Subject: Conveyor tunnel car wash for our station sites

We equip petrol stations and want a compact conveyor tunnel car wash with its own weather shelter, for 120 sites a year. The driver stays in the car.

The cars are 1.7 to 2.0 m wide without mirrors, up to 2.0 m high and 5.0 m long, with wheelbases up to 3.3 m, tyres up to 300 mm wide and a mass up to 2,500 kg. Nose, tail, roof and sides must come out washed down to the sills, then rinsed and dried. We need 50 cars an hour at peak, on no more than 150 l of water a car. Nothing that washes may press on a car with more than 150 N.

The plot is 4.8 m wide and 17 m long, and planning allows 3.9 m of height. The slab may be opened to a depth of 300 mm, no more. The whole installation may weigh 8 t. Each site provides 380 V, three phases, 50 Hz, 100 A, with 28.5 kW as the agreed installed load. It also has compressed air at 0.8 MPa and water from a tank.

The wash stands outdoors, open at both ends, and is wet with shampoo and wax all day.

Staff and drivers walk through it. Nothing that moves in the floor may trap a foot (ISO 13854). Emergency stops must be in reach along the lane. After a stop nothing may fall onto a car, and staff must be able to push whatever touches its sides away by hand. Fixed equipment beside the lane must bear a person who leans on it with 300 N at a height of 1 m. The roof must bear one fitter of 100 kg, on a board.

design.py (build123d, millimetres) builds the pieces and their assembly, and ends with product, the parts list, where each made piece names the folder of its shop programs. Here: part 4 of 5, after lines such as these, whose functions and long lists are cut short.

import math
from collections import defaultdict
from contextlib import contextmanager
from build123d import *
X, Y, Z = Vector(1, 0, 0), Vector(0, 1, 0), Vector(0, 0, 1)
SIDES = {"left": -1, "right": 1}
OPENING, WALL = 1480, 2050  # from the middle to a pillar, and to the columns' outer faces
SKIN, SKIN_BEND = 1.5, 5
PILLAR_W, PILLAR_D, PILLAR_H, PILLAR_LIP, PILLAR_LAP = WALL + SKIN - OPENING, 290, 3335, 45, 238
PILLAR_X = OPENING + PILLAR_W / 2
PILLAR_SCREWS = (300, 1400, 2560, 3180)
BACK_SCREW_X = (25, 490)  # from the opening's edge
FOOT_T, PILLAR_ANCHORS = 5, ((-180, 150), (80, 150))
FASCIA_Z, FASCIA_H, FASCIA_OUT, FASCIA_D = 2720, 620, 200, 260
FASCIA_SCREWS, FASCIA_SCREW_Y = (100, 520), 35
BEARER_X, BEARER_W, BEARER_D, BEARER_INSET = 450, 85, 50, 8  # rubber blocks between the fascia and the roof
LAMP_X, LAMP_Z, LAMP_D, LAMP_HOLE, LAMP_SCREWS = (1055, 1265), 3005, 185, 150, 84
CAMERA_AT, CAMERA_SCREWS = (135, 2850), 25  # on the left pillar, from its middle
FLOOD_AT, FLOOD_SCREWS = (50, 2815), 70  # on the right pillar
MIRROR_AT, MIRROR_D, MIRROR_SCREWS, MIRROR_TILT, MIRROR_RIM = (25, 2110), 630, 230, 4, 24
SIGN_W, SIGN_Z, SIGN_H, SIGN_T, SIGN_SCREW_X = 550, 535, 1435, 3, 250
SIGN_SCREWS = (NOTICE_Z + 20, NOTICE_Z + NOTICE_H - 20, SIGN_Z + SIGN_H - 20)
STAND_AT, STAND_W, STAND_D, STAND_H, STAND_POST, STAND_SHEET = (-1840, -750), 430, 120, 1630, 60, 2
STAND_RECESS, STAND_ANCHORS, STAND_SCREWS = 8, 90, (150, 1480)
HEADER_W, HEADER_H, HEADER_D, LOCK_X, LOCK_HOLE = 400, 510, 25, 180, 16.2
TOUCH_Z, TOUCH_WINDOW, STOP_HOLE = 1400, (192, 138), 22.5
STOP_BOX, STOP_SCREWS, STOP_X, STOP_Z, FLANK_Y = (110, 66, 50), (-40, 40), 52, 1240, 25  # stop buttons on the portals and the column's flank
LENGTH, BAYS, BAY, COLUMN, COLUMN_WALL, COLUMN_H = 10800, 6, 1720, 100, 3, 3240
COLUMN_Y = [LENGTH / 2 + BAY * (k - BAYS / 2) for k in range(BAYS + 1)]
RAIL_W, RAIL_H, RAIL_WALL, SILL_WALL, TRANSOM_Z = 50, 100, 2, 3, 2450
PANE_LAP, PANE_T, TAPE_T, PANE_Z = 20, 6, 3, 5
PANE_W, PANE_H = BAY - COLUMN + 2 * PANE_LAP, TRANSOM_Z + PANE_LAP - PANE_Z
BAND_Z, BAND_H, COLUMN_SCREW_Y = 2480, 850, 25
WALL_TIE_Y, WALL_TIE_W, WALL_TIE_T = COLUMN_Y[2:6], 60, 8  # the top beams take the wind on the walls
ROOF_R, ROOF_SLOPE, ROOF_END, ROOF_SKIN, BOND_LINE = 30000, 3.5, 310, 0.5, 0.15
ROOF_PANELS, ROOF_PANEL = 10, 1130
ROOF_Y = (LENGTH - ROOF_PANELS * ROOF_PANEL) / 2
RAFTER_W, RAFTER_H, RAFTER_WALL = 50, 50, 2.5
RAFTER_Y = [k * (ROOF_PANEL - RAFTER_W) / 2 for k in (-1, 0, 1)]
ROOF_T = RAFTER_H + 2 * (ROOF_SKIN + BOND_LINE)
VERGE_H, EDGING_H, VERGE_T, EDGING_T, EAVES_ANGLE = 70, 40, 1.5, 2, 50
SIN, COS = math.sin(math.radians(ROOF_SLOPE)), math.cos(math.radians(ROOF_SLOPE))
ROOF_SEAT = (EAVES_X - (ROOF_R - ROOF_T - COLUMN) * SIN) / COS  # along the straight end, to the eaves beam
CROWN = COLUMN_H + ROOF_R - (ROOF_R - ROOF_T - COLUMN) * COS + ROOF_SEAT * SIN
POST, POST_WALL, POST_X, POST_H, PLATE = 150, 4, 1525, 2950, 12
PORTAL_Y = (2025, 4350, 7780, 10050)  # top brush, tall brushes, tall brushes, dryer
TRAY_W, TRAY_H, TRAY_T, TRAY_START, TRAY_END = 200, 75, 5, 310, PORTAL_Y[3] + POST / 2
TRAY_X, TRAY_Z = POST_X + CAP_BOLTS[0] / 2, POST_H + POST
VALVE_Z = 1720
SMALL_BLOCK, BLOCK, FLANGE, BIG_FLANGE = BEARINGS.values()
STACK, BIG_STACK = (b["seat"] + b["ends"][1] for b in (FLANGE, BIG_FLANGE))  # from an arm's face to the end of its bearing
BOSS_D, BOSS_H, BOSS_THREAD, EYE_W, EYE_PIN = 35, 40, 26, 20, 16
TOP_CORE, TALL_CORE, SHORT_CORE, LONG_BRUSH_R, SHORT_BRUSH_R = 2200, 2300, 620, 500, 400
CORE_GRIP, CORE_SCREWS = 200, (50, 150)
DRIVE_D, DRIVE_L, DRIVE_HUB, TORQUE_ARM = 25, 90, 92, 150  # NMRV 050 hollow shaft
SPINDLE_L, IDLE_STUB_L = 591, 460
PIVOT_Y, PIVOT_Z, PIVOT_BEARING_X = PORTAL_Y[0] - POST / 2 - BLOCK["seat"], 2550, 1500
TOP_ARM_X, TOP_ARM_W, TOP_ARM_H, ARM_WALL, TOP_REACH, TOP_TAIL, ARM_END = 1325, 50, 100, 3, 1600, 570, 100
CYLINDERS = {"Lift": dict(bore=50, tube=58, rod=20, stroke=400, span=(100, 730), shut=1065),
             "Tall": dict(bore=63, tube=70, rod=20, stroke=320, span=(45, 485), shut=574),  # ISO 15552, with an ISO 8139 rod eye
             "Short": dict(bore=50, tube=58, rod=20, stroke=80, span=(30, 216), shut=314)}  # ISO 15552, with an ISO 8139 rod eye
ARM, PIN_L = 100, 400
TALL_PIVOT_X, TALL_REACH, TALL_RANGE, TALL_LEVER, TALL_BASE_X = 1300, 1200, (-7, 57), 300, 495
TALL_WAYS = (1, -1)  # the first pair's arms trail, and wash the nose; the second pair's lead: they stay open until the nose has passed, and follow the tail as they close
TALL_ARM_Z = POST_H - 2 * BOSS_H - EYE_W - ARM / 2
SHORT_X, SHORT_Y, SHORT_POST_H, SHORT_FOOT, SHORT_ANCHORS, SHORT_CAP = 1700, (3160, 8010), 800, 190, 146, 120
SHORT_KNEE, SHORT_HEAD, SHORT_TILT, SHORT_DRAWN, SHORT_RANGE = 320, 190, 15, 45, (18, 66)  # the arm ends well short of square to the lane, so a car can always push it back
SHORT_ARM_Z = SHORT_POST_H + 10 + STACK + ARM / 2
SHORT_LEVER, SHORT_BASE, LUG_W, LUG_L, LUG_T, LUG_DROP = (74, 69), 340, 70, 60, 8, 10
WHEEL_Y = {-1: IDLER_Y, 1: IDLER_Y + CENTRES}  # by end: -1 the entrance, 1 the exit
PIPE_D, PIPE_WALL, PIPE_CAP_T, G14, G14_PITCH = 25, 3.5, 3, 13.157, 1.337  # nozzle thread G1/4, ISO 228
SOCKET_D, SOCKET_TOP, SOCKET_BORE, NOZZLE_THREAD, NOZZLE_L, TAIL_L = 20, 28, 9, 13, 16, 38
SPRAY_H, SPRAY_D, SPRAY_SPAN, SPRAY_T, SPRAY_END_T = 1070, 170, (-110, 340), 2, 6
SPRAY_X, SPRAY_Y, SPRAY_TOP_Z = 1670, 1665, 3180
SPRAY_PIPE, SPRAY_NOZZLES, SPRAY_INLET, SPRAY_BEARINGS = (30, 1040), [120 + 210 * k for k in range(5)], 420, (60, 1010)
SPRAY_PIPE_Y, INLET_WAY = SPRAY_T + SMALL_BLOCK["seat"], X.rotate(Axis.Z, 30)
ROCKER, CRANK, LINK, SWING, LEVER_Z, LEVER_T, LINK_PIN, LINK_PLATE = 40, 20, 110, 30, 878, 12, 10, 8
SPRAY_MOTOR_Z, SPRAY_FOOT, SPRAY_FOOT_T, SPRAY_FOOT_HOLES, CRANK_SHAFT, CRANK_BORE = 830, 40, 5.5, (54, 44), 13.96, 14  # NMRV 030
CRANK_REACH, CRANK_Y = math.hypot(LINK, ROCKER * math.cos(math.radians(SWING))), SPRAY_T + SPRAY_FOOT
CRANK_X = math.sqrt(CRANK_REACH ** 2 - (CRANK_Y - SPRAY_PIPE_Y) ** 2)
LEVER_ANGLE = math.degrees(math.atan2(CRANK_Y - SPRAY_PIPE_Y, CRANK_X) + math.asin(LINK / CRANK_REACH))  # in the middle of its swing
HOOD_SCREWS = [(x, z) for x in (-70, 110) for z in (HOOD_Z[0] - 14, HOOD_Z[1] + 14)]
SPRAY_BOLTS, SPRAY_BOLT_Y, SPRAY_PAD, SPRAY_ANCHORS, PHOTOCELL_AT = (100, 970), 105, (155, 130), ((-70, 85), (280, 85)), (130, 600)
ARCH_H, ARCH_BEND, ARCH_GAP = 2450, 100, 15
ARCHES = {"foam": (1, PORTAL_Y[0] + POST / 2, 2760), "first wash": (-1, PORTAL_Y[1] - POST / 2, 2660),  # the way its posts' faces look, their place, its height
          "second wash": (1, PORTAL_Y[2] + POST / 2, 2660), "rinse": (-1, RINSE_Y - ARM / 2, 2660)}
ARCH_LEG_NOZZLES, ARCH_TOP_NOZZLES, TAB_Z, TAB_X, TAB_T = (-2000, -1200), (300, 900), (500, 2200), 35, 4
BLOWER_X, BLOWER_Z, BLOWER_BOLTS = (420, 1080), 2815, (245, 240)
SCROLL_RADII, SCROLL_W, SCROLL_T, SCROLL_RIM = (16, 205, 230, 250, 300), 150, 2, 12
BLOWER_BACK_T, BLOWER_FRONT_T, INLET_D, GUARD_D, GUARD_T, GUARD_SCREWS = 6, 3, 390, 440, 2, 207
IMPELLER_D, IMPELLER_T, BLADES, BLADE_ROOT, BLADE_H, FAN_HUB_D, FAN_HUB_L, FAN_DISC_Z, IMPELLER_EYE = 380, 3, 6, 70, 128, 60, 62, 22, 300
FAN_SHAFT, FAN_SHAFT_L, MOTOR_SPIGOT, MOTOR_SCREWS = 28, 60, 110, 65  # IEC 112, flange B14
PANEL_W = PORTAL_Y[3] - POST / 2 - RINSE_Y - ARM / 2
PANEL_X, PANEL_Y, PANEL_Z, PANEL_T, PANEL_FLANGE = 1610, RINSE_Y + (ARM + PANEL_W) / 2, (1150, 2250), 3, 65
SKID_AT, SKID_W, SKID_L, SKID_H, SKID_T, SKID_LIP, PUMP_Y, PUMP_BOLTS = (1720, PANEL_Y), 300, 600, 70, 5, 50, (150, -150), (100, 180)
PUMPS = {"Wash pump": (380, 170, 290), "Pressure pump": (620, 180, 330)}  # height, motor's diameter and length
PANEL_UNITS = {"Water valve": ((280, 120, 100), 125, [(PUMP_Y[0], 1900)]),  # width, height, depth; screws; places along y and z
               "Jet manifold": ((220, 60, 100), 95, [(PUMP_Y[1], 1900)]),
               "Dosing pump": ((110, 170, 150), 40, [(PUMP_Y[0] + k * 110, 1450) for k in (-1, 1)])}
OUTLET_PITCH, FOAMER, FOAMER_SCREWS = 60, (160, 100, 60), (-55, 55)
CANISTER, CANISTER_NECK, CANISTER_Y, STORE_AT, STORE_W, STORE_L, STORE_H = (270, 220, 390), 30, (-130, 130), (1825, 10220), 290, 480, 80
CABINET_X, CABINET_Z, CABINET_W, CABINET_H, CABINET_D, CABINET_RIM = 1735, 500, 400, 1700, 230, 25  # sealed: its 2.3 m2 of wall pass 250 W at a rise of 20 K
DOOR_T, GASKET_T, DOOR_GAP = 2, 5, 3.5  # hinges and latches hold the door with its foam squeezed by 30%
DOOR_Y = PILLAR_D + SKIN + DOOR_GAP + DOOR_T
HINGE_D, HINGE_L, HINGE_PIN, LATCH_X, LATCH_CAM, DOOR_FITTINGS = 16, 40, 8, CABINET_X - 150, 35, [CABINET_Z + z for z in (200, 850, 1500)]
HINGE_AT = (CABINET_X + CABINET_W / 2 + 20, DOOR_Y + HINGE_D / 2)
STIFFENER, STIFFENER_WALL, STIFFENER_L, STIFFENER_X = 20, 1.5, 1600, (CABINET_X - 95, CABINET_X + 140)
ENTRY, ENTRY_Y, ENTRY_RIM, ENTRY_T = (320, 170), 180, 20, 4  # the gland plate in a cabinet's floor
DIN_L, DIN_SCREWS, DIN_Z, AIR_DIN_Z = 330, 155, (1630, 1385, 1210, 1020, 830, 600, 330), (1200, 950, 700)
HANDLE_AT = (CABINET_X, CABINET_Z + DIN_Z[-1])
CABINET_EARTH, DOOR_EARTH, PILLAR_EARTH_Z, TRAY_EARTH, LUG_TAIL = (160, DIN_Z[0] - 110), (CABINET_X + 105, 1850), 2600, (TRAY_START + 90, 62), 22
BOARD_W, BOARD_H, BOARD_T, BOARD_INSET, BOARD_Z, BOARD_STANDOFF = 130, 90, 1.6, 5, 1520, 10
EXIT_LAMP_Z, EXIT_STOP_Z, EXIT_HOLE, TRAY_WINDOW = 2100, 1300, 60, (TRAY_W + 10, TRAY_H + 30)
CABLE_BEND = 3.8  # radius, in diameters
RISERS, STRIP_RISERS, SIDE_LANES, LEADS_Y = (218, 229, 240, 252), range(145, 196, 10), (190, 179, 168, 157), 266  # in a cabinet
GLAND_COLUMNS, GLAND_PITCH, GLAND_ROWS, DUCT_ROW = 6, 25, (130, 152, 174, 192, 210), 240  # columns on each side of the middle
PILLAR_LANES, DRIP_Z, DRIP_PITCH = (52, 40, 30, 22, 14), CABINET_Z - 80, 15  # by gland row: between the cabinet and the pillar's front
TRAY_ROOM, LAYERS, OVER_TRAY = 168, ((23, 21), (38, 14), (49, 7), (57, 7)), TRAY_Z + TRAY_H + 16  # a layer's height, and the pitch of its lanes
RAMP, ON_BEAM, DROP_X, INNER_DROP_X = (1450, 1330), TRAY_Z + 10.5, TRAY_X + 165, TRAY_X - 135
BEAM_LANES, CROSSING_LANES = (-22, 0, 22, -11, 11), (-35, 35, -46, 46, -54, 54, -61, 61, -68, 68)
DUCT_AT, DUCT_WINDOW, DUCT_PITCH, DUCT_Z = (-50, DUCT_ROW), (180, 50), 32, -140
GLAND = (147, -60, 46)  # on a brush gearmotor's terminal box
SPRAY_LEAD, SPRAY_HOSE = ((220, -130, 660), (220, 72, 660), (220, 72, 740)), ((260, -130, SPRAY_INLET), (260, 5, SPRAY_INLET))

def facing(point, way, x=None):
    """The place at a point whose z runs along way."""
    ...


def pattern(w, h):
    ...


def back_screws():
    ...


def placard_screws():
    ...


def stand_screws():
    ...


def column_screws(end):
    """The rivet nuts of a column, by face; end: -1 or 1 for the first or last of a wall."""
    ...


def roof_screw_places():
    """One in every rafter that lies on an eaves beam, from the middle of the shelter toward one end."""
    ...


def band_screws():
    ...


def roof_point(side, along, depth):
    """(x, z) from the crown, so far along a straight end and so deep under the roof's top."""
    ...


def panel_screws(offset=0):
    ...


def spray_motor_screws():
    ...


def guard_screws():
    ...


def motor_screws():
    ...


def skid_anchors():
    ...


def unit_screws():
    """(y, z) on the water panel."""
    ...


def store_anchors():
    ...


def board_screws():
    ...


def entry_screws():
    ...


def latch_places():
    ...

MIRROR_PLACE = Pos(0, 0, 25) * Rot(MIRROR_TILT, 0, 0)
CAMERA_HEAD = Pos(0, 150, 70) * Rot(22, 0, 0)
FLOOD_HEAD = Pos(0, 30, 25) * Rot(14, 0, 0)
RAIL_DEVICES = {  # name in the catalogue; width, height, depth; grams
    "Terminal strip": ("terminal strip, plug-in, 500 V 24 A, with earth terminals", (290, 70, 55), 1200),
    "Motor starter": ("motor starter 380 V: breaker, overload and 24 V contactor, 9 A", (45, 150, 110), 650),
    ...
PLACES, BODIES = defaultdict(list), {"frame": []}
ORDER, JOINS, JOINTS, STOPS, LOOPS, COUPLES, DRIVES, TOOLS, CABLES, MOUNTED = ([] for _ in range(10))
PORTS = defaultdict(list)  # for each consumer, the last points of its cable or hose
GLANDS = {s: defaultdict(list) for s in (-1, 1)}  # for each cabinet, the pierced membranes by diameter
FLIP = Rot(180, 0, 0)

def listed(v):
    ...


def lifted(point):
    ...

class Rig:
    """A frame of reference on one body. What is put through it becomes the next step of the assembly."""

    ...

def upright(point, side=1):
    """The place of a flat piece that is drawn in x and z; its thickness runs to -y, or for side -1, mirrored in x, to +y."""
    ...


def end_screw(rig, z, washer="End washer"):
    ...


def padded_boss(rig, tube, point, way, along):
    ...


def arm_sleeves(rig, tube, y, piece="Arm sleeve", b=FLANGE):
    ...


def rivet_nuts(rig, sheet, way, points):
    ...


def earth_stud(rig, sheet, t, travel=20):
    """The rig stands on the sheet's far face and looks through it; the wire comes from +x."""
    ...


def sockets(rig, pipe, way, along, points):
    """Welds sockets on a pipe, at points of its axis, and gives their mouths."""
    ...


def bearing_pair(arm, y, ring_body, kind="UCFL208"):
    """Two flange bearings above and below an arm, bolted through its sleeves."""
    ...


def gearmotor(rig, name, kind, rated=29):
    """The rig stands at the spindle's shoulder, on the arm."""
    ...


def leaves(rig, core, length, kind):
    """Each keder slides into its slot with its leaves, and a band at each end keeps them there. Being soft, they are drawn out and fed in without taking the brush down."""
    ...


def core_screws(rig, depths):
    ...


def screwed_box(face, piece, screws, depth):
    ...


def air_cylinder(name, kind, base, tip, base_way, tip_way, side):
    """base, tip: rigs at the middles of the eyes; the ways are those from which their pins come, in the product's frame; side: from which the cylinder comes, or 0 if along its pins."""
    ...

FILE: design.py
def tall_brushes():
    for k, way in enumerate(TALL_WAYS, 1):
        for side, s in SIDES.items():
            name, hand = f"{side} tall {k}", s * way
            pivot = Rig(Pos(s * TALL_PIVOT_X, PORTAL_Y[k], TALL_ARM_Z) * Rot(0, 0, 90 - 90 * way))
            arm = pivot.joint(name + " swing", name + " arm", Z * hand, range=list(TALL_RANGE))
            shoulder = Pos(0, TALL_REACH, ARM / 2 + STACK)
            with arm.aside(name + " arm", -Z, 400) as rig:
                tube = rig.put("Tall arm")
                padded_boss(rig, tube, (0, TALL_LEVER, ARM / 2), Z, Y)
                rig.put("Boss", Pos(0, TALL_REACH - TORQUE_ARM, ARM / 2), weld=tube)
                arm_sleeves(rig, tube, 0, "Pivot sleeve", BIG_FLANGE)
                arm_sleeves(rig, tube, TALL_REACH)
                rings = bearing_pair(rig, 0, "frame", "UCFL210")
                spindle_rings = bearing_pair(rig, TALL_REACH, name + " brush")
                rig.on(name + " brush").put("Spindle", shoulder, way=-Z, travel=330)
                rig.lock(*spindle_rings)
                gearmotor(rig.at(shoulder), name + " brush", "Right" if hand > 0 else "Left")
            pivot.lock(*rings, travel=45)
            end_screw(pivot.at(FLIP), ARM / 2 + BIG_STACK, "Pin washer")
            core = arm.on(name + " brush").at(shoulder * Pos(0, 0, DRIVE_L - SPINDLE_L + CORE_GRIP))
            with core.aside(name + " brush", -Z, CORE_GRIP + 20) as rig:
                leaves(rig, "Tall core", TALL_CORE, "Long")
            core_screws(core, CORE_SCREWS)
            eye_z = ARM / 2 + BOSS_H + EYE_W / 2
            pair, barrel = air_cylinder(name, "Tall", pivot.at(Pos(hand * (TALL_BASE_X - TALL_PIVOT_X), 0, eye_z)), arm.at(Pos(0, TALL_LEVER, eye_z)), -Z, Z, hand)
            DRIVES.append({"joint": name + " swing", "by": pair, "rated": 300, "peak": 500, "speed": 20})
            TOOLS.append({"on": f"Tall core-{len(PLACES['Tall core'])}", "at": lifted(core.point(0, 0, -TALL_CORE / 2)), "payload_kg": 10})
            PORTS["tall"].append((s, k, way, arm, arm.at(shoulder), barrel))


def short_brushes():
    lug_z = ARM / 2 - LUG_DROP
    for k, y in enumerate(SHORT_Y):
        for side, s in SIDES.items():
            name = f"{side} short {k + 1}"
            spot = Rig(Pos(s * SHORT_X, y, 0))
            with spot.aside(name + " post") as rig:
                tube = rig.put("Short post", Rot(0, 0, 90 - 90 * s))
                foot = rig.put("Short foot", way=-Z, weld=tube)
                cap = rig.put("Short cap", Pos(0, 0, SHORT_POST_H - PLATE), weld=tube)
                rig.put("Pivot pin", Pos(0, 0, SHORT_ARM_Z + ARM / 2 + STACK - 1), travel=220, weld=cap)
                bracket = rig.put("Cylinder bracket", facing((PLATE / 2, 0, 0), -X, -Y), way=-Y, weld=tube)
                lug = rig.put("Arm lug", Pos(0, -SHORT_BASE, SHORT_ARM_Z + lug_z - LUG_T), weld=bracket)
                rig.put("Boss", Pos(0, -SHORT_BASE, SHORT_ARM_Z + lug_z), weld=lug)
            spot.anchor("Anchor M12", [(*p, PLATE) for p in pattern(SHORT_ANCHORS, SHORT_ANCHORS)], foot)
            pivot = spot.at(Pos(0, 0, SHORT_ARM_Z))
            arm = pivot.joint(name + " swing", name + " arm", Z * s, range=[a - SHORT_DRAWN for a in SHORT_RANGE]).at(Rot(0, 0, s * SHORT_DRAWN))
            knee = Pos(0, SHORT_KNEE, 0) * Rot(SHORT_TILT, 0, 0)
            shoulder = knee * Pos(0, SHORT_HEAD, ARM / 2 + STACK)
            top = shoulder * Pos(0, 0, DRIVE_L - SPINDLE_L + CORE_GRIP)
            pin = Pos(-s * SHORT_LEVER[0], SHORT_LEVER[1], lug_z)
            with arm.aside(name + " arm", travel=1100) as rig:
                tube = rig.put("Short arm")
                head = rig.put("Short head", knee, way=Y, weld=tube)
                rig.at(knee).put("Boss", Pos(0, SHORT_HEAD - TORQUE_ARM, ARM / 2), weld=head)
                lug = rig.put("Arm lug", Pos(-s * (ARM + LUG_L) / 2, SHORT_LEVER[1], lug_z - LUG_T), way=-X * s, weld=tube)
                rig.put("Boss", pin, weld=lug)
                arm_sleeves(rig, tube, 0)
                arm_sleeves(rig.at(knee), head, SHORT_HEAD)
                rings = bearing_pair(rig, 0, "frame")
                spindle_rings = bearing_pair(rig.at(knee), SHORT_HEAD, name + " brush")
                spin = rig.on(name + " brush")
                spin.at(shoulder).put("Spindle", way=-Z, travel=330)
                rig.lock(*spindle_rings)
                gearmotor(rig.at(shoulder), name + " brush", side.title())
                with spin.at(top).aside(name + " brush", -Z, CORE_GRIP + 20) as brush:
                    leaves(brush, "Short core", SHORT_CORE, "Short")
                core_screws(spin.at(top), CORE_SCREWS)
            pivot.lock(*rings)
            end_screw(pivot, ARM / 2 + STACK)
            eye = Pos(0, 0, BOSS_H + EYE_W / 2)
            pair, barrel = air_cylinder(name, "Short", pivot.at(Pos(0, -SHORT_BASE, lug_z) * eye), arm.at(pin * eye), Z, Z, 0)
            DRIVES.append({"joint": name + " swing", "by": pair, "rated": 78, "peak": 99, "speed": 30})
            TOOLS.append({"on": f"Short core-{len(PLACES['Short core'])}", "at": lifted(arm.at(top).point(0, 0, -SHORT_CORE / 2)), "payload_kg": 6})
            PORTS["short"].append((s, y, arm, arm.at(shoulder), barrel))

def swinging_spray(name, place, way, hung=False):
    spot = Rig(place)
    pipe_at, crank_at = Vector(0, SPRAY_PIPE_Y), Vector(CRANK_X, CRANK_Y)
    lever_pin = pipe_at + (X * ROCKER).rotate(Axis.Z, LEVER_ANGLE)
    reach = lever_pin - crank_at
    angle = math.degrees(math.atan2(reach.Y, reach.X) - math.acos((CRANK ** 2 + reach.length ** 2 - LINK ** 2) / (2 * CRANK * reach.length)))
    crank_pin = crank_at + (X * CRANK).rotate(Axis.Z, angle)
    top = Z * (LEVER_Z + LEVER_T)
    with spot.aside(name, way, 500) as rig:
        housing = rig.put("Spray housing")
        ends = rig.put("Spray end", Pos(), Pos(0, 0, SPRAY_H - SPRAY_END_T), way=Y, travel=200, weld=housing)
        if hung:
            wall = SPRAY_SPAN[1] - SPRAY_T
            rig.put("Spray pad", facing((wall - SPRAY_END_T, 0, SPRAY_END_T), X, Y), way=-X, weld=housing + ends[:1])
            rig.put("Spray pad", facing((wall, 0, SPRAY_H - SPRAY_END_T), -X, Y), way=-X, weld=housing + ends[1:])
        for piece, (x, _, z) in (("Grommet", SPRAY_LEAD[0]), ("Hose grommet", SPRAY_HOSE[0])):
            rig.put(piece, facing((x, 0, z), Y), way=-Y, travel=20, snap=housing)
        with rig.at(Pos(pipe_at)).aside(name + " pipe", Y, 200) as jig:
            bar = jig.joint(name + " swing", name + " pipe")
            pipe = bar.put("Spray pipe")
            bar.put("Spray lever", Pos(0, 0, LEVER_Z) * Rot(0, 0, LEVER_ANGLE), travel=200, weld=pipe)
            bar.put("Pipe cap", Pos(0, 0, SPRAY_PIPE[1]), weld=pipe)
            bar.put("Pipe cap", Pos(0, 0, SPRAY_PIPE[0]) * FLIP, way=-Z, weld=pipe)
            mouths = sockets(bar, pipe, Y, Z, [(0, 0, z) for z in SPRAY_NOZZLES])
            bar.drive("Hose tail", INLET_WAY, sockets(bar, pipe, INLET_WAY, Z, [(0, 0, SPRAY_INLET)]), 20)
            rings = [jig.bearing("UCP205", Pos(0, 0, z), bar.body, Z * s) for s, z in zip((-1, 1), SPRAY_BEARINGS)]
        rig.flange_bolt(SMALL_BLOCK["bolt"], 35, Y, [(s * SMALL_BLOCK["pitch"] / 2, SPRAY_T + SMALL_BLOCK["foot"], z) for s in (-1, 1) for z in SPRAY_BEARINGS], SMALL_BLOCK["foot"] + SPRAY_T)
        rig.lock(*rings)
        motor = rig.at(Pos(crank_at + Z * SPRAY_MOTOR_Z))
        crank = rig.joint(name + " crank", name + " crank", at=crank_at + top).at(Pos(crank_at) * Rot(0, 0, angle))
        with rig.aside(name + " drive", Y, 200) as jig:
            shaft = Rig(crank.place, crank.body, jig.steps)
            pair = jig.step([motor.copy("Spray gearmotor"), shaft.copy("Spray output", Pos(0, 0, SPRAY_MOTOR_Z))])
            shaft.put("Spray crank", Pos(0, 0, LEVER_Z), travel=20)
            shaft.drive("Set screw M6x10", -X, [(1 - CRANK_SHAFT / 2 - 10, 0, LEVER_Z + LEVER_T / 2)], 12)
        for p in spray_motor_screws():
            rig.put("Lock nut M6", facing(p + Y * (SPRAY_T + SPRAY_FOOT_T), Y, X), way=Z if p.Z > SPRAY_MOTOR_Z else -Z, travel=15, out=Y * 200)
        rig.drive("Screw M6x20", -Y, spray_motor_screws(), 25)
        link = rig.on(crank.body).joint(name + " link", name + " link", at=crank_pin + top)
        link.put("Spray link", facing(crank_pin + top + Z, Z, lever_pin - crank_pin), way=Y, travel=150)
        rig.on(crank.body).drive("Link pin", Z, [crank_pin + top + Z * 10], 25)
        rig.on(bar.body).drive("Link pin", Z, [lever_pin + top + Z * 10], 25)
        rig.on(bar.body).drive("Jet", Y, [pipe_at + p for p in mouths], 20)
        rig.put("Crank guard", way=Y, travel=200)
        rig.drive("Tapping screw", Y, [(x, 2 * SPRAY_T, z) for x, z in HOOD_SCREWS], 15)
    LOOPS.append({"between": [link.body, bar.body], "at": lifted(spot.point(lever_pin + top)), "axis": listed(spot.way(Z))})
    DRIVES.append({"joint": name + " crank", "by": pair, "rated": 25, "peak": 50, "speed": 280})
    PORTS[name] = spot, bar
    return spot


def sprays():
    middle = sum(SPRAY_SPAN) / 2
    for side, s in SIDES.items():
        spot = swinging_spray(f"{side} spray", Pos(s * SPRAY_X, SPRAY_Y, 0) * Rot(0, 0, 90 * s) * Pos(-middle, 0, 0), Z)
        spot.anchor("Anchor M12", [(*p, SPRAY_END_T) for p in SPRAY_ANCHORS], [f"Spray end-{len(PLACES['Spray end']) - 1}"], Y * 300)
        face = spot.at(facing((SPRAY_SPAN[s < 0], *PHOTOCELL_AT), -X * s, Y))
        face.put("Photocell")
        face.drive("Tapping screw", Z, [(0, 0, 4)])
        PORTS["photocell"].append((s, face))
    spot = swinging_spray("top spray", facing((SPRAY_H / 2, PORTAL_Y[0] - POST / 2 - SPRAY_SPAN[1], SPRAY_TOP_Z), -X, Y), -X, hung=True)
    spot.bolt(12, 180, X, [(SPRAY_SPAN[1] + POST, SPRAY_BOLT_Y, z) for z in SPRAY_BOLTS], POST + SPRAY_T + SPRAY_END_T, Y * 200)
    for name, (face, posts, top) in ARCHES.items():  # shampoo is dosed into the foam, and wax into the rinse
        y = posts + face * TAB_T
        spot = Rig(Pos(0, y + face * PIPE_D / 2, top))
        with spot.aside(name + " arch", Y * face, 90) as rig:
            halves = []
            for s in (-1, 1):
                with rig.at(upright((0, 0, 0), s)).aside(f"{name} arch half {s + 2}", X, 60) as half:
                    halves += (pipe := half.put("Arch half"))
                    half.put("Pipe cap", facing((POST_X, -ARCH_H, 0), -Y), way=-Y, weld=pipe)
                    back = Z * face * s
                    half.put("Arch tab", *[facing(Vector(POST_X, z - top) + back * PIPE_D / 2, back, X) for z in TAB_Z], way=back, weld=pipe)
                    half.drive("Nozzle", -Y, sockets(half, pipe, -Y, X, [(x, 0, 0) for x in ARCH_TOP_NOZZLES]), 20)
                    half.drive("Nozzle", -X, sockets(half, pipe, -X, Y, [(POST_X, z, 0) for z in ARCH_LEG_NOZZLES]), 20)
                if s < 0:
                    tee = rig.put("Arch tee", upright((0, 0, 0)), way=X)
            JOINS.extend([tee[0], half, "crimp"] for half in halves)
        Rig().drive("Screw M6", Y * face, [(s * (POST_X + TAB_X), y, z) for s in (-1, 1) for z in TAB_Z], 15)
        PORTS["arch"].append(spot.point(0, 0, 55))


def dryer():
    for side, s in SIDES.items():
        for k, x in enumerate(BLOWER_X):
            name = f"{side} blower {k + 1}"
            spot = Rig(facing((s * x, PORTAL_Y[3] + POST / 2, BLOWER_Z), Y, -X))
            layer = lambda z, t: Pos(0, 0, z) if s > 0 else Pos(0, 0, z + t) * Rot(0, 180, 0)  # the left ones are turned over
            front = BLOWER_BACK_T + SCROLL_W
            with spot.aside(name, travel=500) as rig:
                back = rig.put("Blower back", layer(0, BLOWER_BACK_T))
                scroll = rig.put("Blower scroll", layer(BLOWER_BACK_T, SCROLL_W), weld=back)
                cover = rig.put("Blower front", layer(front, BLOWER_FRONT_T), weld=scroll)
                rivet_nuts(rig, cover, Z, [p + Z * (front + BLOWER_FRONT_T) for p in guard_screws()])
                fan = rig.joint(name, name)
                pair = rig.step([rig.copy("Blower motor", Rot(0, 0, 90 - 90 * s)), fan.copy("Blower rotor")], -Z, 100)
                rig.drive("Screw M8", Z, [p + Z * BLOWER_BACK_T for p in motor_screws()], 20)
                fan.put("Fan key", Pos(0, 0, FAN_SHAFT_L / 2), way=X, travel=15)
                with fan.aside(name + " impeller", travel=200) as jig:
                    hub = jig.put("Impeller hub")
                    plate = jig.put("Impeller disc", Pos(0, 0, FAN_DISC_Z), weld=hub)
                    blades = jig.put("Impeller blade", *[Rot(0, 0, 360 / BLADES * j) * upright((0, IMPELLER_T / 2, FAN_DISC_Z + IMPELLER_T)) for j in range(BLADES)], weld=plate)
                    jig.put("Impeller shroud", Pos(0, 0, FAN_DISC_Z + IMPELLER_T + BLADE_H), weld=blades)
                end_screw(fan, FAN_HUB_L)
                rig.put("Inlet guard", Pos(0, 0, front + BLOWER_FRONT_T))
                rig.drive("Screw M6", Z, [p + Z * (front + BLOWER_FRONT_T + GUARD_T) for p in guard_screws()], 15)
            spot.bolt(12, 180, Z, [(j * BLOWER_BOLTS[0], BLOWER_BOLTS[1], BLOWER_BACK_T) for j in (-1, 1)], BLOWER_BACK_T + POST)
            DRIVES.append({"joint": name, "by": pair, "rated": 13, "peak": 29, "speed": 17400})
            PORTS["blower"].append((s, x))


def pumps():
    skid = Rig(Pos(*SKID_AT, 0))
    with skid.aside("pump set", -X, 500) as rig:
        foot = rig.put("Pump skid")
        for (piece, (h, motor_d, _)), y in zip(PUMPS.items(), PUMP_Y):
            rig.put(piece, Pos(0, y, SKID_H) * Rot(0, 0, 180))
            PORTS["pump"].append(rig.point(0, y + motor_d / 2 + 45, SKID_H + h + 100))
            rig.bolt(10, 35, Z, [(a, y + b, SKID_H + 15) for a, b in pattern(*PUMP_BOLTS)], 15 + SKID_T)
    skid.anchor("Anchor M12", [(*p, SKID_T) for p in skid_anchors()], foot)


def water_panel():
    """All that carries water or chemicals stands here, nine metres from the electrical cabinet."""
    store = Rig(Pos(*STORE_AT, 0))
    tray = store.put("Canister tray")
    store.anchor("Anchor M12", store_anchors(), tray)
    store.put("Canister", *[Pos(0, y, PANEL_T) for y in CANISTER_Y], travel=100, rests=tray)
    PORTS["canister"] = [store.point(CANISTER_NECK, y, PANEL_T + CANISTER[2] + 30) for y in CANISTER_Y]
    spot = Rig(Pos(PANEL_X, PANEL_Y, 0))
    with spot.aside("water panel", -X) as rig:
        rivet_nuts(rig, rig.put("Water panel"), -X, [(-PANEL_T, y, z) for y, z in unit_screws()])
    for s in (-1, 1):
        spot.drive("Screw M6", -Y * s, [(x, s * (PANEL_W / 2 - PANEL_T), z) for x, z in panel_screws(PANEL_X - POST_X)], 15)
    for name, ((_, _, depth), screws, places) in PANEL_UNITS.items():
        for y, z in places:
            screwed_box(spot.at(facing((-PANEL_T, y, z), -X, -Y)), name, (-screws, screws), depth)


def roof_place(s, along, depth, y):
    """On the straight end of the roof, with x outward and z square to it."""
    x, z = roof_point(s, along, depth)
    return facing((x, y, CROWN + z), (s * SIN, 0, COS), (s * COS, 0, -s * SIN))


def walls():
    """The shelter's tubes are galvanised inside and out; they are welded on the site, primed with zinc at the seams, and painted."""
    for side, s in SIDES.items():
        wall = Rig(Pos(0, LENGTH / 2, 0) * Rot(0, 0, 90 - 90 * s) * Pos(0, -LENGTH / 2, 0))
        bays = [y + BAY / 2 for y in COLUMN_Y[:-1]]
        with wall.aside(f"{side} wall", X) as rig:
            columns, rails = [], []
            for k, y in enumerate(COLUMN_Y):
                columns += rig.put({0: "First column", BAYS: "Last column"}.get(k, "Column"), Pos(WALL - COLUMN / 2, y, 0), way=Y, weld=rails[-2:])
                for piece, z in (("Sill", 0), ("Transom", TRANSOM_Z)) * (k < BAYS):
                    rails += rig.put(piece, Pos(WALL - RAIL_W / 2, bays[k], z + RAIL_H / 2), way=Y, weld=columns[-1:])
            for sill, y in zip(rails[::2], bays):
                rig.put("Sill sleeve", Pos(WALL - RAIL_W / 2, y, 0), travel=RAIL_H + 10, weld=[sill])
            for y in WALL_TIE_Y:
                k = COLUMN_Y[::s].index(y)
                rig.put("Wall tie", Pos(0, COLUMN_Y[k], TRAY_Z - WALL_TIE_T), way=-X, weld=[columns[k]])
            for k in (0, 1):
                eaves = rig.at(roof_place(1, ROOF_SEAT, ROOF_T + COLUMN / 2, LENGTH / 2) * Rot(0, 0, 180 - 180 * k))
                rivet_nuts(eaves, eaves.put("Eaves beam", weld=columns[3 * k:3 * k + 4]), Z, [(0, y, COLUMN / 2) for y in roof_screw_places()])
            for k, y in enumerate(COLUMN_Y):
                for way, points in column_screws((k == BAYS) - (k == 0)):
                    rivet_nuts(rig.at(Pos(WALL - COLUMN / 2, y, 0)), columns[k:], way, points)
        wall.anchor("Sill anchor", [(WALL - RAIL_W / 2, y, RAIL_H) for y in bays], rails[::2])
        PORTS["wall"].append((wall, bays, columns, rails))


def cladding():
    for wall, bays, columns, rails in PORTS["wall"]:
        for k, y in enumerate(bays):
            face = wall.at(facing((WALL, y, 0), X, Y))
            middle = PANE_Z + PANE_H / 2
            face.put("Setting strip", Pos(0, PANE_Z / 2, 0), glue=rails[2 * k:2 * k + 1])  # it lies on the slab, and bears the pane's weight
            tape = face.put("Glazing tape", Pos(0, middle, 0), glue=columns[k:k + 2] + rails[2 * k:2 * k + 2])
            face.put("Pane", Pos(0, middle, TAPE_T), glue=tape)
            face.put("Band panel")
            face.drive("Screw M6", Z, [(*p, SKIN) for p in band_screws()], 20)


def roof():
    """Each panel is two sheets that are bonded to three rafters; sealant closes the seams between the panels."""
    world, rafters, sheets = Rig(), [], []
    for k in range(ROOF_PANELS):
        middle = ROOF_Y + (k + 0.5) * ROOF_PANEL
        with world.aside(f"roof panel {k + 1}") as jig:
            rig = jig.at(Pos(0, middle, CROWN))
            rafters += rig.put("Rafter", *[Pos(0, y, 0) for y in RAFTER_Y])
            for j in (0, 1) * (k in (0, ROOF_PANELS - 1)):
                jig.put("Noggin", *[roof_place(s, ROOF_SEAT, ROOF_T / 2, middle + RAFTER_Y[j + (s < 0)]) for s in (-1, 1)], weld=rafters[-3:][j:j + 2])
            rig.put("Ceiling sheet", way=-Z, glue=rafters[-3:])
            sheets += rig.put("Roof sheet", glue=rafters[-3:])
    JOINS.extend([a, b, "glue"] for a, b in zip(rafters[2::3], rafters[3::3]))
    for s in (-1, 1):
        seat = world.at(roof_place(s, ROOF_SEAT, 0, 0))
        verges = [(0, s * y, 0) for y in (ROOF_Y + RAFTER_W / 2, LENGTH - ROOF_Y - RAFTER_W / 2)]
        seat.drive("Roof screw", Z, [(0, s * LENGTH / 2 + k * y, 0) for k in (-1, 1) for y in roof_screw_places()] + verges, 75)
        seat.drive("Lock nut M6", -Z, [Vector(p) - Z * ROOF_T for p in verges], 15)
        for k in (0, 1):  # bedded in sealant, as the verges are
            start = ROOF_Y + ROOF_PANELS * ROOF_PANEL / 2 * (k + (s > 0)) - (s > 0)
            world.at(roof_place(s, ROOF_END + EDGING_T, -EDGING_T, start)).put("Eaves edging", facing((0, 0, 0), -Y, -X), way=X + Z, glue=sheets[5 * k:5 * k + 5])
    for s, y, rafter in ((1, ROOF_Y, rafters[:1]), (-1, LENGTH - ROOF_Y, rafters[-1:])):
        face = world.at(upright((0, y, CROWN), s))
        face.put("Verge edging", Pos(0, 0, VERGE_T), glue=face.put("Verge board", glue=rafter))


def lamp(face, lens):
    PORTS["lamp"].append(face)
    face.step([face.copy("Lamp"), face.copy(lens, Pos(0, 0, 15))])
    face.drive("Tapping screw", Z, [(0, s * LAMP_SCREWS, 5) for s in (-1, 1)], 15)


def stop_button(face, t):
    PORTS["stop"].append(face)
    face.put("Stop button", travel=60)
    face.drive("Button nut", -Z, [(0, 0, -t)], 100)


def din_row(back, z, devices):
    row, widths = back.at(Pos(0, z, 0)), [RAIL_DEVICES[name][1][0] + 2 for name in devices]
    with row.aside(f"rail {len(PLACES['DIN rail']) + 1}", travel=260) as rig:
        rail, x = rig.put("DIN rail"), -sum(widths) / 2
        for name, w in zip(devices, widths):
            rig.put(name, Pos(x + w / 2, 0, 0), travel=20, snap=rail)
            PORTS[name].append(row.at(Pos(x + w / 2, 0, 0)))
            x += w
    row.drive("Tapping screw", Z, [(s * DIN_SCREWS, 0, 1) for s in (-1, 1)], 15)


def cabinets(rig, s, sheet):
    """The left one holds all the electrics, the right one the air valves."""
    box, kind = rig.at(Pos(s * CABINET_X, PILLAR_D - CABINET_D, CABINET_Z)), "Air" if s > 0 else "Power"
    shell, floor = box.put(f"{kind} cabinet", way=-Y, weld=sheet), rig.at(Pos(s * CABINET_X, ENTRY_Y, CABINET_Z))
    floor.put("Cabinet end", way=-Z, weld=shell + sheet)
    floor.put("Cabinet roof", Pos(0, 0, CABINET_H - SKIN), weld=shell + sheet)
    floor.put(f"{kind} gland plate", Pos(0, 0, -ENTRY_T), way=-Z)
    floor.drive("Tapping screw", -Z, [(*p, -ENTRY_T) for p in entry_screws()], 15)
    back = box.at(upright((0, SKIN, 0), -1))
    if s > 0:
        for z, devices in zip(AIR_DIN_Z, (["Float valve"], ["Valve island"], ["Dump valve", "Air regulator"])):
            din_row(back, z, devices)
        return
    PORTS["earth", s].append(earth_stud(back.at(Pos(*CABINET_EARTH, -SKIN) * Rot(0, 0, 180)), shell, SKIN, CABINET_D + 20))
    rows = [["Terminal strip"], ["Dosing relay", "Dosing relay", "PLC", "Safety relay", "Power supply"], *[["Motor starter"] * 6] * 3,
            ["Dosing breaker", *["Circuit breaker"] * 3, "Inverter"], ["Main contactor", "Main switch", "Main contactor"]]
    for z, devices in zip(DIN_Z, rows):
        din_row(back, z, devices)
    board = back.at(Pos(0, BOARD_Z, 0))
    board.drive("Standoff", Z, [(*p, 0) for p in board_screws()])
    board.drive("Screw M3", -Z, [(*p, -SKIN) for p in board_screws()], 8)
    board.put("Valve board", Pos(0, 0, BOARD_STANDOFF), travel=260)
    board.drive("Screw M3", Z, [(*p, BOARD_STANDOFF + BOARD_T) for p in board_screws()], 8)
    PORTS["board"] = board


def hinge_places(s):
    return [Pos(s * HINGE_AT[0], HINGE_AT[1], z) for z in DOOR_FITTINGS]


def cabinet_door(side, s, sheet):
    world, name = Rig(), f"{side} door"
    layer = lambda y, t: upright((0, y + t * (s > 0), 0), s)
    latches = [f"{side} latch {k + 1}" for k in range(len(DOOR_FITTINGS))]
    swing = world.joint(name, name, -Z * s, hinge_places(s)[0].position, range=[0, 90], after=dict.fromkeys(latches, 90), lifts_off=True)
    world.put("Door gasket", layer(PILLAR_D + SKIN, GASKET_T), way=Y, glue=sheet)
    with swing.aside(name, Z, HINGE_L / 2 + 2, [X * s * 11, Y * 200]) as rig:
        leaf = rig.put("Air door" if s > 0 else "Power door", layer(DOOR_Y - DOOR_T, DOOR_T))
        rig.put("Door stiffener", *[Pos(s * x, DOOR_Y - DOOR_T - STIFFENER / 2, CABINET_Z + CABINET_H / 2) for x in STIFFENER_X], way=-Y, weld=leaf)
        wings = rig.put(f"{side.title()} hinge leaf", *hinge_places(s), way=Y, weld=leaf)
        if s < 0:
            PORTS["earth", s].append(earth_stud(rig.at(facing((-DOOR_EARTH[0], DOOR_Y, DOOR_EARTH[1]), -Y, -Z)), leaf, DOOR_T))
            handle = rig.at(facing((-HANDLE_AT[0], DOOR_Y, HANDLE_AT[1]), Y))
            handle.put("Switch handle", travel=30)
            handle.drive("Button nut", -Z, [(0, 0, -DOOR_T)])
        for latch, (x, z) in zip(latches, latch_places()):
            face = rig.at(facing((s * x, DOOR_Y, z), Y, -X * s))
            knob = face.joint(latch, latch, range=[0, 90])
            face.step([face.copy("Latch body"), knob.copy("Latch knob")], travel=40)
            face.drive("Button nut", -Z, [(0, 0, -DOOR_T)])
            knob.put("Latch cam", way=-Z, travel=20)
            knob.drive("Screw M6", -Z, [(0, 0, -24)], 15)
    STOPS.append({"joint": name, "at": 90, "between": [wings[0], f"{side.title()} hinge foot-1"]})


def facades():
    for end, place in (("entrance", Location()), ("exit", Pos(0, LENGTH, 0) * Rot(0, 0, 180))):
        front = Rig(place)
        for side, s in SIDES.items():
            spot = front.at(Pos(s * PILLAR_X, 0, 0))
            with spot.aside(f"{side} {end} pillar", -Y, 400) as rig:
                shell = rig.put(f"{side.title()} pillar")
                foot = rig.put("Pillar foot", Pos() if s > 0 else Pos(0, 0, FOOT_T) * Rot(0, 180, 0), way=-Z, weld=shell)
                PORTS["earth", s] += [earth_stud(rig.at(facing((s * (BACK_SCREW_X[0] - PILLAR_W / 2), PILLAR_D, PILLAR_EARTH_Z), -Y, Z * s)), shell, SKIN)][:end == "entrance"]
            spot.anchor("Anchor M12", [(s * x, y, FOOT_T) for x, y in PILLAR_ANCHORS], foot)
            front.drive("Screw M6", X * s, [(s * (WALL + SKIN), COLUMN_Y[0] - COLUMN_SCREW_Y, z) for z in PILLAR_SCREWS], 20)
            with front.aside(f"{side} {end} back", Y, 300) as rig:
                sheet = rig.put(f"{end.title()} back", upright((0, PILLAR_D + SKIN * (s > 0), 0), s))
                tray_end = facing((s * TRAY_X, PILLAR_D + SKIN, TRAY_Z + TRAY_H / 2), Y, X)
                if end == "entrance":
                    rig.put(f"{side.title()} hinge foot", *hinge_places(s), way=Y, weld=sheet)
                    cabinets(rig, s, sheet)
                    rig.put("Edge guard", tray_end, way=Y, glue=sheet)
                else:
                    rig.put("Exit grommet", tray_end * FLIP, way=Y, travel=20, snap=sheet)
                    lamp(rig.at(facing((s * CABINET_X, PILLAR_D + SKIN, EXIT_LAMP_Z), Y, Z)), "Green lens" if s > 0 else "Red lens")
                    stop_button(rig.at(facing((s * CABINET_X, PILLAR_D + SKIN, EXIT_STOP_Z), Y)), SKIN)
            for piece, points in zip(("Tapping screw", "Screw M6"), back_screws()):
                front.drive(piece, Y, [(s * x, PILLAR_D + SKIN, z) for x, z in points], 20)
            if end == "entrance":
                cabinet_door(side, s, sheet)
        with front.at(Pos(0, 0, FASCIA_Z)).aside(f"{end} fascia", -Y) as rig:
            tray = rig.put("Fascia")
            for s in (-1, 1):
                rig.put("Fascia end", facing((s * OPENING - SKIN * (s > 0), 0, 0), X, Y), way=X * s, weld=tray)
                rig.put("Roof bearer", Pos(0, BEARER_INSET + BEARER_D / 2 - FASCIA_OUT, FASCIA_H) * Rot(0, 0, 90 - 90 * s), glue=tray)
        for s in (-1, 1):
            front.drive("Tapping screw", -X * s, [(s * (OPENING - SKIN), FASCIA_SCREW_Y, FASCIA_Z + z) for z in FASCIA_SCREWS], 15)
        for x, lens in zip(LAMP_X, ("Red lens", "Green lens")):
            lamp(front.at(upright((x, -FASCIA_OUT, LAMP_Z))), lens)


def fittings():
    left, right = (Rig(upright((s * PILLAR_X, 0, 0))) for s in (-1, 1))
    camera, flood, mirror = left.at(Pos(*CAMERA_AT)), right.at(Pos(*FLOOD_AT)), left.at(Pos(0, MIRROR_AT[1]))
    lane = Rig(facing((0, 0, FASCIA_Z), -Z, X))
    camera.step([camera.copy("Camera"), camera.copy("Camera front", CAMERA_HEAD * Pos(0, 0, 125))])
    lane.put("Lane camera")
    for rig in (camera, lane):
        rig.drive("Tapping screw", Z, [(s * CAMERA_SCREWS, 0, 5) for s in (-1, 1)], 15)
    JOINS.append([*flood.step([flood.copy("Floodlight"), flood.copy("Floodlight glass", FLOOD_HEAD * Pos(0, 0, 40))]), "glue"])
    flood.drive("Tapping screw", Z, [(s * FLOOD_SCREWS, 0, 4) for s in (-1, 1)], 15)
    with mirror.aside("mirror bracket") as rig:
        rig.put("Boss", Pos(MIRROR_AT[0], 0, FOOT_T), weld=rig.put("Mirror bar"))
    mirror.drive("Tapping screw", Z, [(s * MIRROR_SCREWS, 0, FOOT_T) for s in (-1, 1)], 15)
    dish = mirror.at(Pos(MIRROR_AT[0], 0, FOOT_T + BOSS_H))
    dish.step([dish.copy("Mirror back"), dish.copy("Mirror", MIRROR_PLACE * Pos(0, 0, 70))])
    right.put("Sign plate")
    right.put("Notice plate", Pos(0, 0, SIGN_T))
    right.drive("Tapping screw", Z, [(s * SIGN_SCREW_X, z, SIGN_T * (1 + (z < SIGN_SCREWS[2]))) for s in (-1, 1) for z in SIGN_SCREWS], 15)


def sign_column():
    spot = Rig(Pos(*STAND_AT, 0))
    with spot.aside("sign column") as rig:
        foot = rig.put("Stand foot", Pos(0, STAND_D / 2, 0))
        posts = [rig.put(piece, Pos(s * (STAND_W - STAND_POST) / 2, STAND_D / 2, 0), weld=foot)[0] for s, piece in ((-1, "Button post"), (1, "Stand post"))]
        rig.put("Stand front", upright((0, STAND_RECESS + STAND_SHEET, 0)), way=-Y, weld=posts)
        rig.put("Stand cap", Pos(0, STAND_D / 2, STAND_H), weld=posts)
        header = rig.put("Stand header", upright((0, -HEADER_D, STAND_H - HEADER_H / 2), -1), way=-Y, weld=posts)
        rig.put("Header lock", upright((LOCK_X, -HEADER_D, STAND_H - HEADER_H / 2)), way=-Y, travel=25, snap=header)
        stop_button(rig.at(facing((-STAND_W / 2, STAND_D / 2 + FLANK_Y, STOP_Z), -X)), STAND_SHEET)
    spot.anchor("Anchor M12", [(s * STAND_ANCHORS, STAND_D / 2, PLATE) for s in (-1, 1)], foot, Y * 300)
    face = spot.at(upright((0, STAND_RECESS, 0)))
    face.put("Placard")
    face.drive("Tapping screw", Z, [(*p, SIGN_T) for p in placard_screws()], 15)
    back = spot.at(upright((0, STAND_D, 0), -1))
    with back.aside("control panel", travel=100) as rig:
        sheet = rig.put("Stand back")
        rig.put("Touch panel", Pos(0, TOUCH_Z, STAND_SHEET), snap=sheet)
        PORTS["touch"] = rig.at(Pos(0, TOUCH_Z, STAND_SHEET))
    back.drive("Tapping screw", Z, [(*p, STAND_SHEET) for p in stand_screws()], 15)


# Cables and hoses

POWER, SIGNAL, AIR, WATER = (10, "black rubber"), (6, "#55585c plastic"), (10, "#27456e plastic"), (19, "black rubber")
FEED, EARTH, PILOT_AIR, CHEMICAL = (32, "black rubber"), (5, "#9bb52a plastic"), (6, "#27456e plastic"), (8, "#d9dcd6 plastic")
MAINS, AIR_FEED = (28, "black rubber"), (12, "#27456e plastic")
LANES = defaultdict(int)


def cable(kind, fixed, *moving):
    """fixed: the corners of its way on the frame; moving: (body, corners), to which it hangs free."""
    d, finish = kind
    through = []
    for body, corners in (("frame", fixed), *moving):
        p = [Vector(c) for c in corners]
        ways = [(b - a).normalized() for a, b in zip(p, p[1:])]
        points = [(p[0], ways[0])]
        for corner, u, v in zip(p[1:], ways, ways[1:]):
            run = CABLE_BEND * d * math.tan(math.radians(u.get_angle(v)) / 2)
            points += [(corner - u * run, u), (corner + v * run, v)] * (run > 0.1)
        through += [[body, lifted(point), listed(way)] for point, way in points + [(p[-1], ways[-1])]]
    CABLES.append({"d": d, "finish": finish, "through": through})


def run_on(rig, *corners):
    return rig.body, [rig.point(c) for c in corners]


def terminal(device, k=0, x=0, y=0):
    return PORTS[device][k].point(x, y, RAIL_DEVICES[device][1][2])


def underside(device, x=0, k=0):
    _, h, d = RAIL_DEVICES[device][1]
    return PORTS[device][k].point(x, -h / 2, d / 2)


def next_lane(*key):
    LANES[key] += 1
    return LANES[key] - 1


def through_floor(s, kind, way, x, y):
    """On to a membrane of a cabinet's gland plate."""
    GLANDS[s][kind[0] + 0.4].append((x - s * CABINET_X, y - ENTRY_Y))
    return way + [(x, y, CABINET_Z + 60)]


def falling(start, riser):
    """From a device's front to the nearer side of its cabinet, and down there."""
    middle = math.copysign(CABINET_X, start.X)
    side = 1 if start.X > middle else -1
    x = middle + side * SIDE_LANES[next_lane("side", middle, side, riser)]
    return [start, (start.X, riser, start.Z), (x, riser, start.Z - 100), (x, riser, CABINET_Z + 240)]


def up_pillar(s, kind, way):
    """Out through a cabinet's floor, round a drip loop, and up between the cabinet and the pillar's front."""
    thin, side = kind[0] < POWER[0], math.copysign(1, way[-1][0] - s * CABINET_X)
    row, column = divmod(next_lane("gland", s, side, thin) + 2 * GLAND_COLUMNS * thin, GLAND_COLUMNS)
    x, z = s * CABINET_X + side * GLAND_PITCH * (GLAND_COLUMNS - 0.5 - column), DRIP_Z - DRIP_PITCH * row
    return through_floor(s, kind, way, x, GLAND_ROWS[row]) + [(x, GLAND_ROWS[row], z), (x, PILLAR_LANES[row], z), (x, PILLAR_LANES[row], CABINET_Z + CABINET_H + 50)]


def in_duct(s, kind, way, lane, y=0):
    """Out through a cabinet's floor and the pillar's foot, and along the floor duct to y."""
    x = s * (PILLAR_X + DUCT_AT[0] + DUCT_PITCH * lane)
    return through_floor(s, kind, way, x, DUCT_ROW) + [(x, DUCT_ROW, DUCT_Z)] + [(x, y, DUCT_Z)] * bool(y)


def off_strip():
    """From the next free terminal."""
    tier, k = divmod(next_lane("strip"), 18)
    return falling(terminal("Terminal strip", 0, 15 * k - 130 + 5 * (k > 8), 20 * tier - 10), STRIP_RISERS[3 * tier + k % 3])


def tray_lane(s, kind):
    """(x, z) of the next free place in a top beam: hoses lie lowest, and thin leads on top."""
    for z, pitch in sorted((layer for layer in LAYERS if layer[1] > kind[0]), key=lambda layer: layer[1]):
        count = TRAY_ROOM // pitch
        if LANES["tray", s, z] < count:
            return s * (TRAY_X + pitch * (next_lane("tray", s, z) - (count - 1) / 2)), TRAY_Z + z


def into_tray(s, kind, way):
    (x, z), (_, y, start) = tray_lane(s, kind), way[-1]
    return way + [(x, y, min(start + 430, TRAY_Z - 50)), (x, y, z)]


def from_cabinet(s, kind, way):
    return into_tray(s, kind, up_pillar(s, kind, way))


def from_strip(kind=SIGNAL):
    return from_cabinet(-1, kind, off_strip())


def along(way, y):
    """Along a top beam; at y the cable has climbed to the height of its flanges."""
    x, start, z = way[-1]
    ahead = math.copysign(1, y - start)
    return way + [(x, y - 220 * ahead, z), (x, y - 90 * ahead, OVER_TRAY), (x, y, OVER_TRAY)]


def ramp(s, y, rise=0):
    return [(s * RAMP[0], y, OVER_TRAY), (s * RAMP[1], y, ON_BEAM + rise)]


def on_beam(way, portal, x):
    """Along a top beam, and on over a cross beam as far as x."""
    s = math.copysign(1, way[-1][0])
    y = PORTAL_Y[portal] + BEAM_LANES[next_lane("beam", portal, s)]
    down = ramp(s, y) * (s * x < RAMP[1] - 80)
    return along(way, y) + down + [(x, y, ON_BEAM if down else OVER_TRAY)]


def off_beam(way, portal, x, out, z):
    """As on_beam, then over the beam's edge, out from its middle, and down to z."""
    way, y = on_beam(way, portal, x), PORTAL_Y[portal] + out
    return way + [(x, y, way[-1][2]), (x, y, z)]


def across(way, s, y):
    """Along a top beam, and over the cross beam that is nearest to y, to side s."""
    beam = min(PORTAL_Y, key=lambda portal: abs(portal - y))
    layer, k = divmod(next_lane("across", beam), len(CROSSING_LANES))
    y = beam + CROSSING_LANES[k]
    return along(way, y) + ramp(-s, y, 13 * layer) + ramp(s, y, 13 * layer)[::-1]


def above(kind, way, s, y):
    """On to y, above the top beam of side s."""
    if s * way[-1][0] > 0:
        return along(way, y)
    way = across(way, s, y)
    start = way[-1][1]
    if abs(y - start) < 600:
        x = s * (TRAY_X - 70 + 12 * next_lane("over", s, round(y / 2000)))
        return way + [(x, start, OVER_TRAY), (x, y, OVER_TRAY)]
    x, z = tray_lane(s, kind)
    return along(way + along([(x, y, z)], start)[:0:-1], y)


def drop(kind, way, x, y, z):
    """Along the top beams, over a flange to x, and down to z."""
    return above(kind, way, 1 if x > 0 else -1, y) + [(x, y, OVER_TRAY), (x, y, z)]


def link(kind, far):
    """From the terminal strip over the front beam into the right pillar; far: the way in that pillar, from its end."""
    way = across(from_strip(kind), 1, 0)
    cable(kind, way + along(into_tray(1, kind, far), way[-1][1])[::-1])


def into_gearmotor(motor, side, *corners):
    gland = Vector(side * GLAND[0], *GLAND[1:])
    return motor.body, [*corners, motor.point(gland - Y * 110), motor.point(gland)]


def into_barrel(barrel, kind, way):
    """To a cylinder's rear port, which looks along way."""
    c = CYLINDERS[kind]
    axis, along = barrel.point(c["span"][0] + 30, 0, 0), barrel.way(X)
    out = (way - along * way.dot(along)).normalized()
    return barrel.body, [axis + out * (c["tube"] / 2 + 20), axis + out * c["tube"] / 2]

def motor_cables():
    starters = (from_cabinet(-1, POWER, falling(terminal("Motor starter", k), RISERS[2 - k // 6])) for k in range(18))
    for side in SIDES:
        inside = [PORTS[f"{side} spray"][0].point(c) for c in SPRAY_LEAD]
        cable(POWER, drop(POWER, next(starters), *inside[0]) + inside[1:])
    inside = [PORTS["top spray"][0].point(c) for c in SPRAY_LEAD]
    way = on_beam(next(starters), 0, inside[0].X)
    cable(POWER, way + [(*way[-1][:2], inside[0].Z)] + inside)
    (arm, motor), clipped = PORTS["top motor"], TOP_ARM_H / 2 + POWER[0] / 2 + 1
    cable(POWER, off_beam(next(starters), 0, 520 - TOP_ARM_X, -100, PIVOT_Z + 220),
          into_gearmotor(motor, 1, *[arm.point(x - TOP_ARM_X, y, clipped) for x, y in ((200, 0), (60, 0), (60, 130), (0, 260), (0, TOP_REACH - 450))]))
    for s, y, arm, motor, _ in PORTS["short"]:
        cable(POWER, drop(POWER, next(starters), s * DROP_X, y, 1600), into_gearmotor(motor, s))
    for s, portal, way, arm, motor, _ in PORTS["tall"]:
        side = s * way * (ARM + POWER[0] + 2) / 2
        cable(POWER, off_beam(next(starters), portal, s * (TALL_PIVOT_X + 85), 125 * way, POST_H + 60),
              into_gearmotor(motor, s * way, arm.point(side, 330, -260), arm.point(side, 330, 0), arm.point(side, TALL_REACH - 500, 0), arm.point(side, TALL_REACH - 400, 140)))
    for s, x in PORTS["blower"]:
        cable(POWER, off_beam(next(starters), 3, s * (x - 130), -160, BLOWER_Z) + [(s * (x - 130), PORTAL_Y[3] - 95, BLOWER_Z)])
    for gland in PORTS["pump"]:
        near = gland + Y * 50
        cable(POWER, drop(POWER, next(starters), DROP_X, near.Y, near.Z + 400) + [near + Z * 100, near, gland])
    end, near, y = PORTS["flap"].point(0, 0, 0), PORTS["flap"].point(0, 0, -50), WHEEL_Y[1] + 680  # round the trench's end, inside the pulse switch's cable
    cable(SIGNAL, in_duct(-1, SIGNAL, falling(terminal("Inverter", 0, 25, -25), RISERS[3]), -1.5, y) + [(near.X, y, DUCT_Z), (near.X, near.Y, DUCT_Z), near, end])
    gland = PORTS["conveyor"].point(118, 285, 145)
    cable(POWER, in_duct(-1, POWER, falling(terminal("Inverter", 0, 0, -25), RISERS[3]), -2, gland.Y) + [(gland.X - 100, gland.Y, DUCT_Z), gland - X * 100, gland])


def jumper(kind, start, end):
    cable(kind, [start, (start.X, LEADS_Y, start.Z), (end.X, LEADS_Y, end.Z), end])


def air_hoses():
    def from_island(kind=AIR):
        k = next_lane("island")
        return from_cabinet(1, kind, falling(terminal("Valve island", 0, 20 * k - 100), RISERS[k % 3]))

    for s, barrel, valve in PORTS["lift air"]:
        y, supply = PORTAL_Y[0] - 95, from_cabinet(1, AIR, falling(terminal("Float valve", 0, 12 * s), RISERS[3]))
        for kind, way, x, ahead in ((AIR, supply, POST_X + 27, 60), (PILOT_AIR, from_island(PILOT_AIR), POST_X + 15, 48)):
            cable(kind, drop(kind, way, s * (POST_X - 55), y - ahead, POST_H + 60) + [(s * x, y, POST_H - 100), (s * x, y, VALVE_Z + 45)])
        cable(AIR, [valve.point(0, -45, 20), valve.point(0, -200, 20)], into_barrel(barrel, "Lift", X * s))
    for s, y, _, _, barrel in PORTS["short"]:
        cable(AIR, drop(AIR, from_island(), s * DROP_X, y - SHORT_BASE - 120, 1300), into_barrel(barrel, "Short", Z))
    for s, portal, way, _, _, barrel in PORTS["tall"]:
        cable(AIR, off_beam(from_island(), portal, s * TALL_BASE_X, 300 * way, POST_H + 80), into_barrel(barrel, "Tall", Y * way))
    cable(AIR, into_foamer(from_island(), -25))
    cable(AIR_FEED, in_duct(1, AIR_FEED, falling(terminal("Air regulator", 0, 50), RISERS[3]), 0))
    jumper(AIR, terminal("Air regulator", 0, -30), terminal("Dump valve"))
    jumper(AIR, terminal("Dump valve", 0, -20, 25), terminal("Valve island", 0, -100, -18))
    jumper(AIR, terminal("Dump valve", 0, 20, 25), terminal("Float valve", 0, 0, -16))


def into_foamer(way, z):
    end = PORTS["Foam generator"][0].point(-FOAMER[0] / 2, z, FOAMER[2] / 2)
    return on_beam(way, 0, 800) + [(500, end.Y, ON_BEAM), end + X * 100, end]


def unit_port(name, y, side, out=60, k=0):
    """On the top (side 1) or the underside of a unit on the water panel."""
    return PORTS[name][k].point(-y, side * PANEL_UNITS[name][0][1] / 2, out)


def water_hoses():
    def outlets(name, count):
        ports = [unit_port(name, OUTLET_PITCH * (k - (count - 1) / 2), 1) for k in range(count)]
        return [[p, (p.X, p.Y, PANEL_Z[1]), (INNER_DROP_X, p.Y, PANEL_Z[1] + 250)] for p in ports]

    def upstream(way):
        (x, z), y = tray_lane(1, WATER), way[-1][1]
        return way + [(INNER_DROP_X, y, OVER_TRAY), (x, y - 400, OVER_TRAY), (x, y - 500, OVER_TRAY), (x, y - 650, z)]

    for name, way in zip(("left spray", "right spray", "top spray"), map(upstream, outlets("Jet manifold", 3))):
        spot, bar = PORTS[name]
        inside = [spot.point(c) for c in SPRAY_HOSE]
        if name == "top spray":
            way = on_beam(way, 0, inside[0].X)
            way += [(*way[-1][:2], inside[0].Z), inside[0]]
        else:
            way = drop(WATER, way, *inside[0])
        cable(WATER, way + inside[1:], run_on(bar, *[INLET_WAY * (SOCKET_TOP + TAIL_L + j) + Z * SPRAY_INLET for j in (50, 0)]))
    (foam, *washes, rinse), tails = outlets("Water valve", 4), PORTS["arch"]
    cable(WATER, into_foamer(upstream(foam), 20))
    cable(WATER, [(0, tails[0].Y, POST_H + (POST - FOAMER[1]) / 2), tails[0]])
    for portal, way in enumerate(washes, 1):
        cable(WATER, off_beam(upstream(way), portal, 0, math.copysign(175, tails[portal].Y - PORTAL_Y[portal]), POST_H) + [tails[portal] + Z * 30, tails[portal]])
    _, y, z = tails[3]
    tied = ARCHES["rinse"][2] + (PIPE_D + WATER[0]) / 2 + 1  # along the arch's top
    cable(WATER, rinse + [(*rinse[-1][:2], tied), (POST_X - 2 * ARCH_BEND, y, tied), (400, y, tied), (150, y, z + 100), (0, y, z + 100), tails[3]])
    for y, name in zip(PUMP_Y, ("Water valve", "Jet manifold")):
        (outlet, inlet), end = (Vector(SKID_AT[0] + j * 125, SKID_AT[1] + y, SKID_H + 50) for j in (-1, 1)), unit_port(name, 0, -1)
        cable(FEED, [(inlet.X + 130, inlet.Y, DUCT_Z), inlet + X * 130, inlet])
        cable(FEED, [outlet, outlet - X * 130, (outlet.X - 130, end.Y, PANEL_Z[0] - 400), (end.X, end.Y, PANEL_Z[0]), end])
    for k, neck in enumerate(PORTS["canister"]):
        suction, delivery, z = unit_port("Dosing pump", 0, -1, k=k), unit_port("Dosing pump", 0, 1, k=k), PANEL_Z[0] - 60 + 15 * k
        cable(CHEMICAL, [neck, (neck.X, neck.Y, z), (neck.X, suction.Y, z), (suction.X, suction.Y, z), suction])
        cable(CHEMICAL, [delivery, (delivery.X, delivery.Y, unit_port("Water valve", 0, -1).Z)])
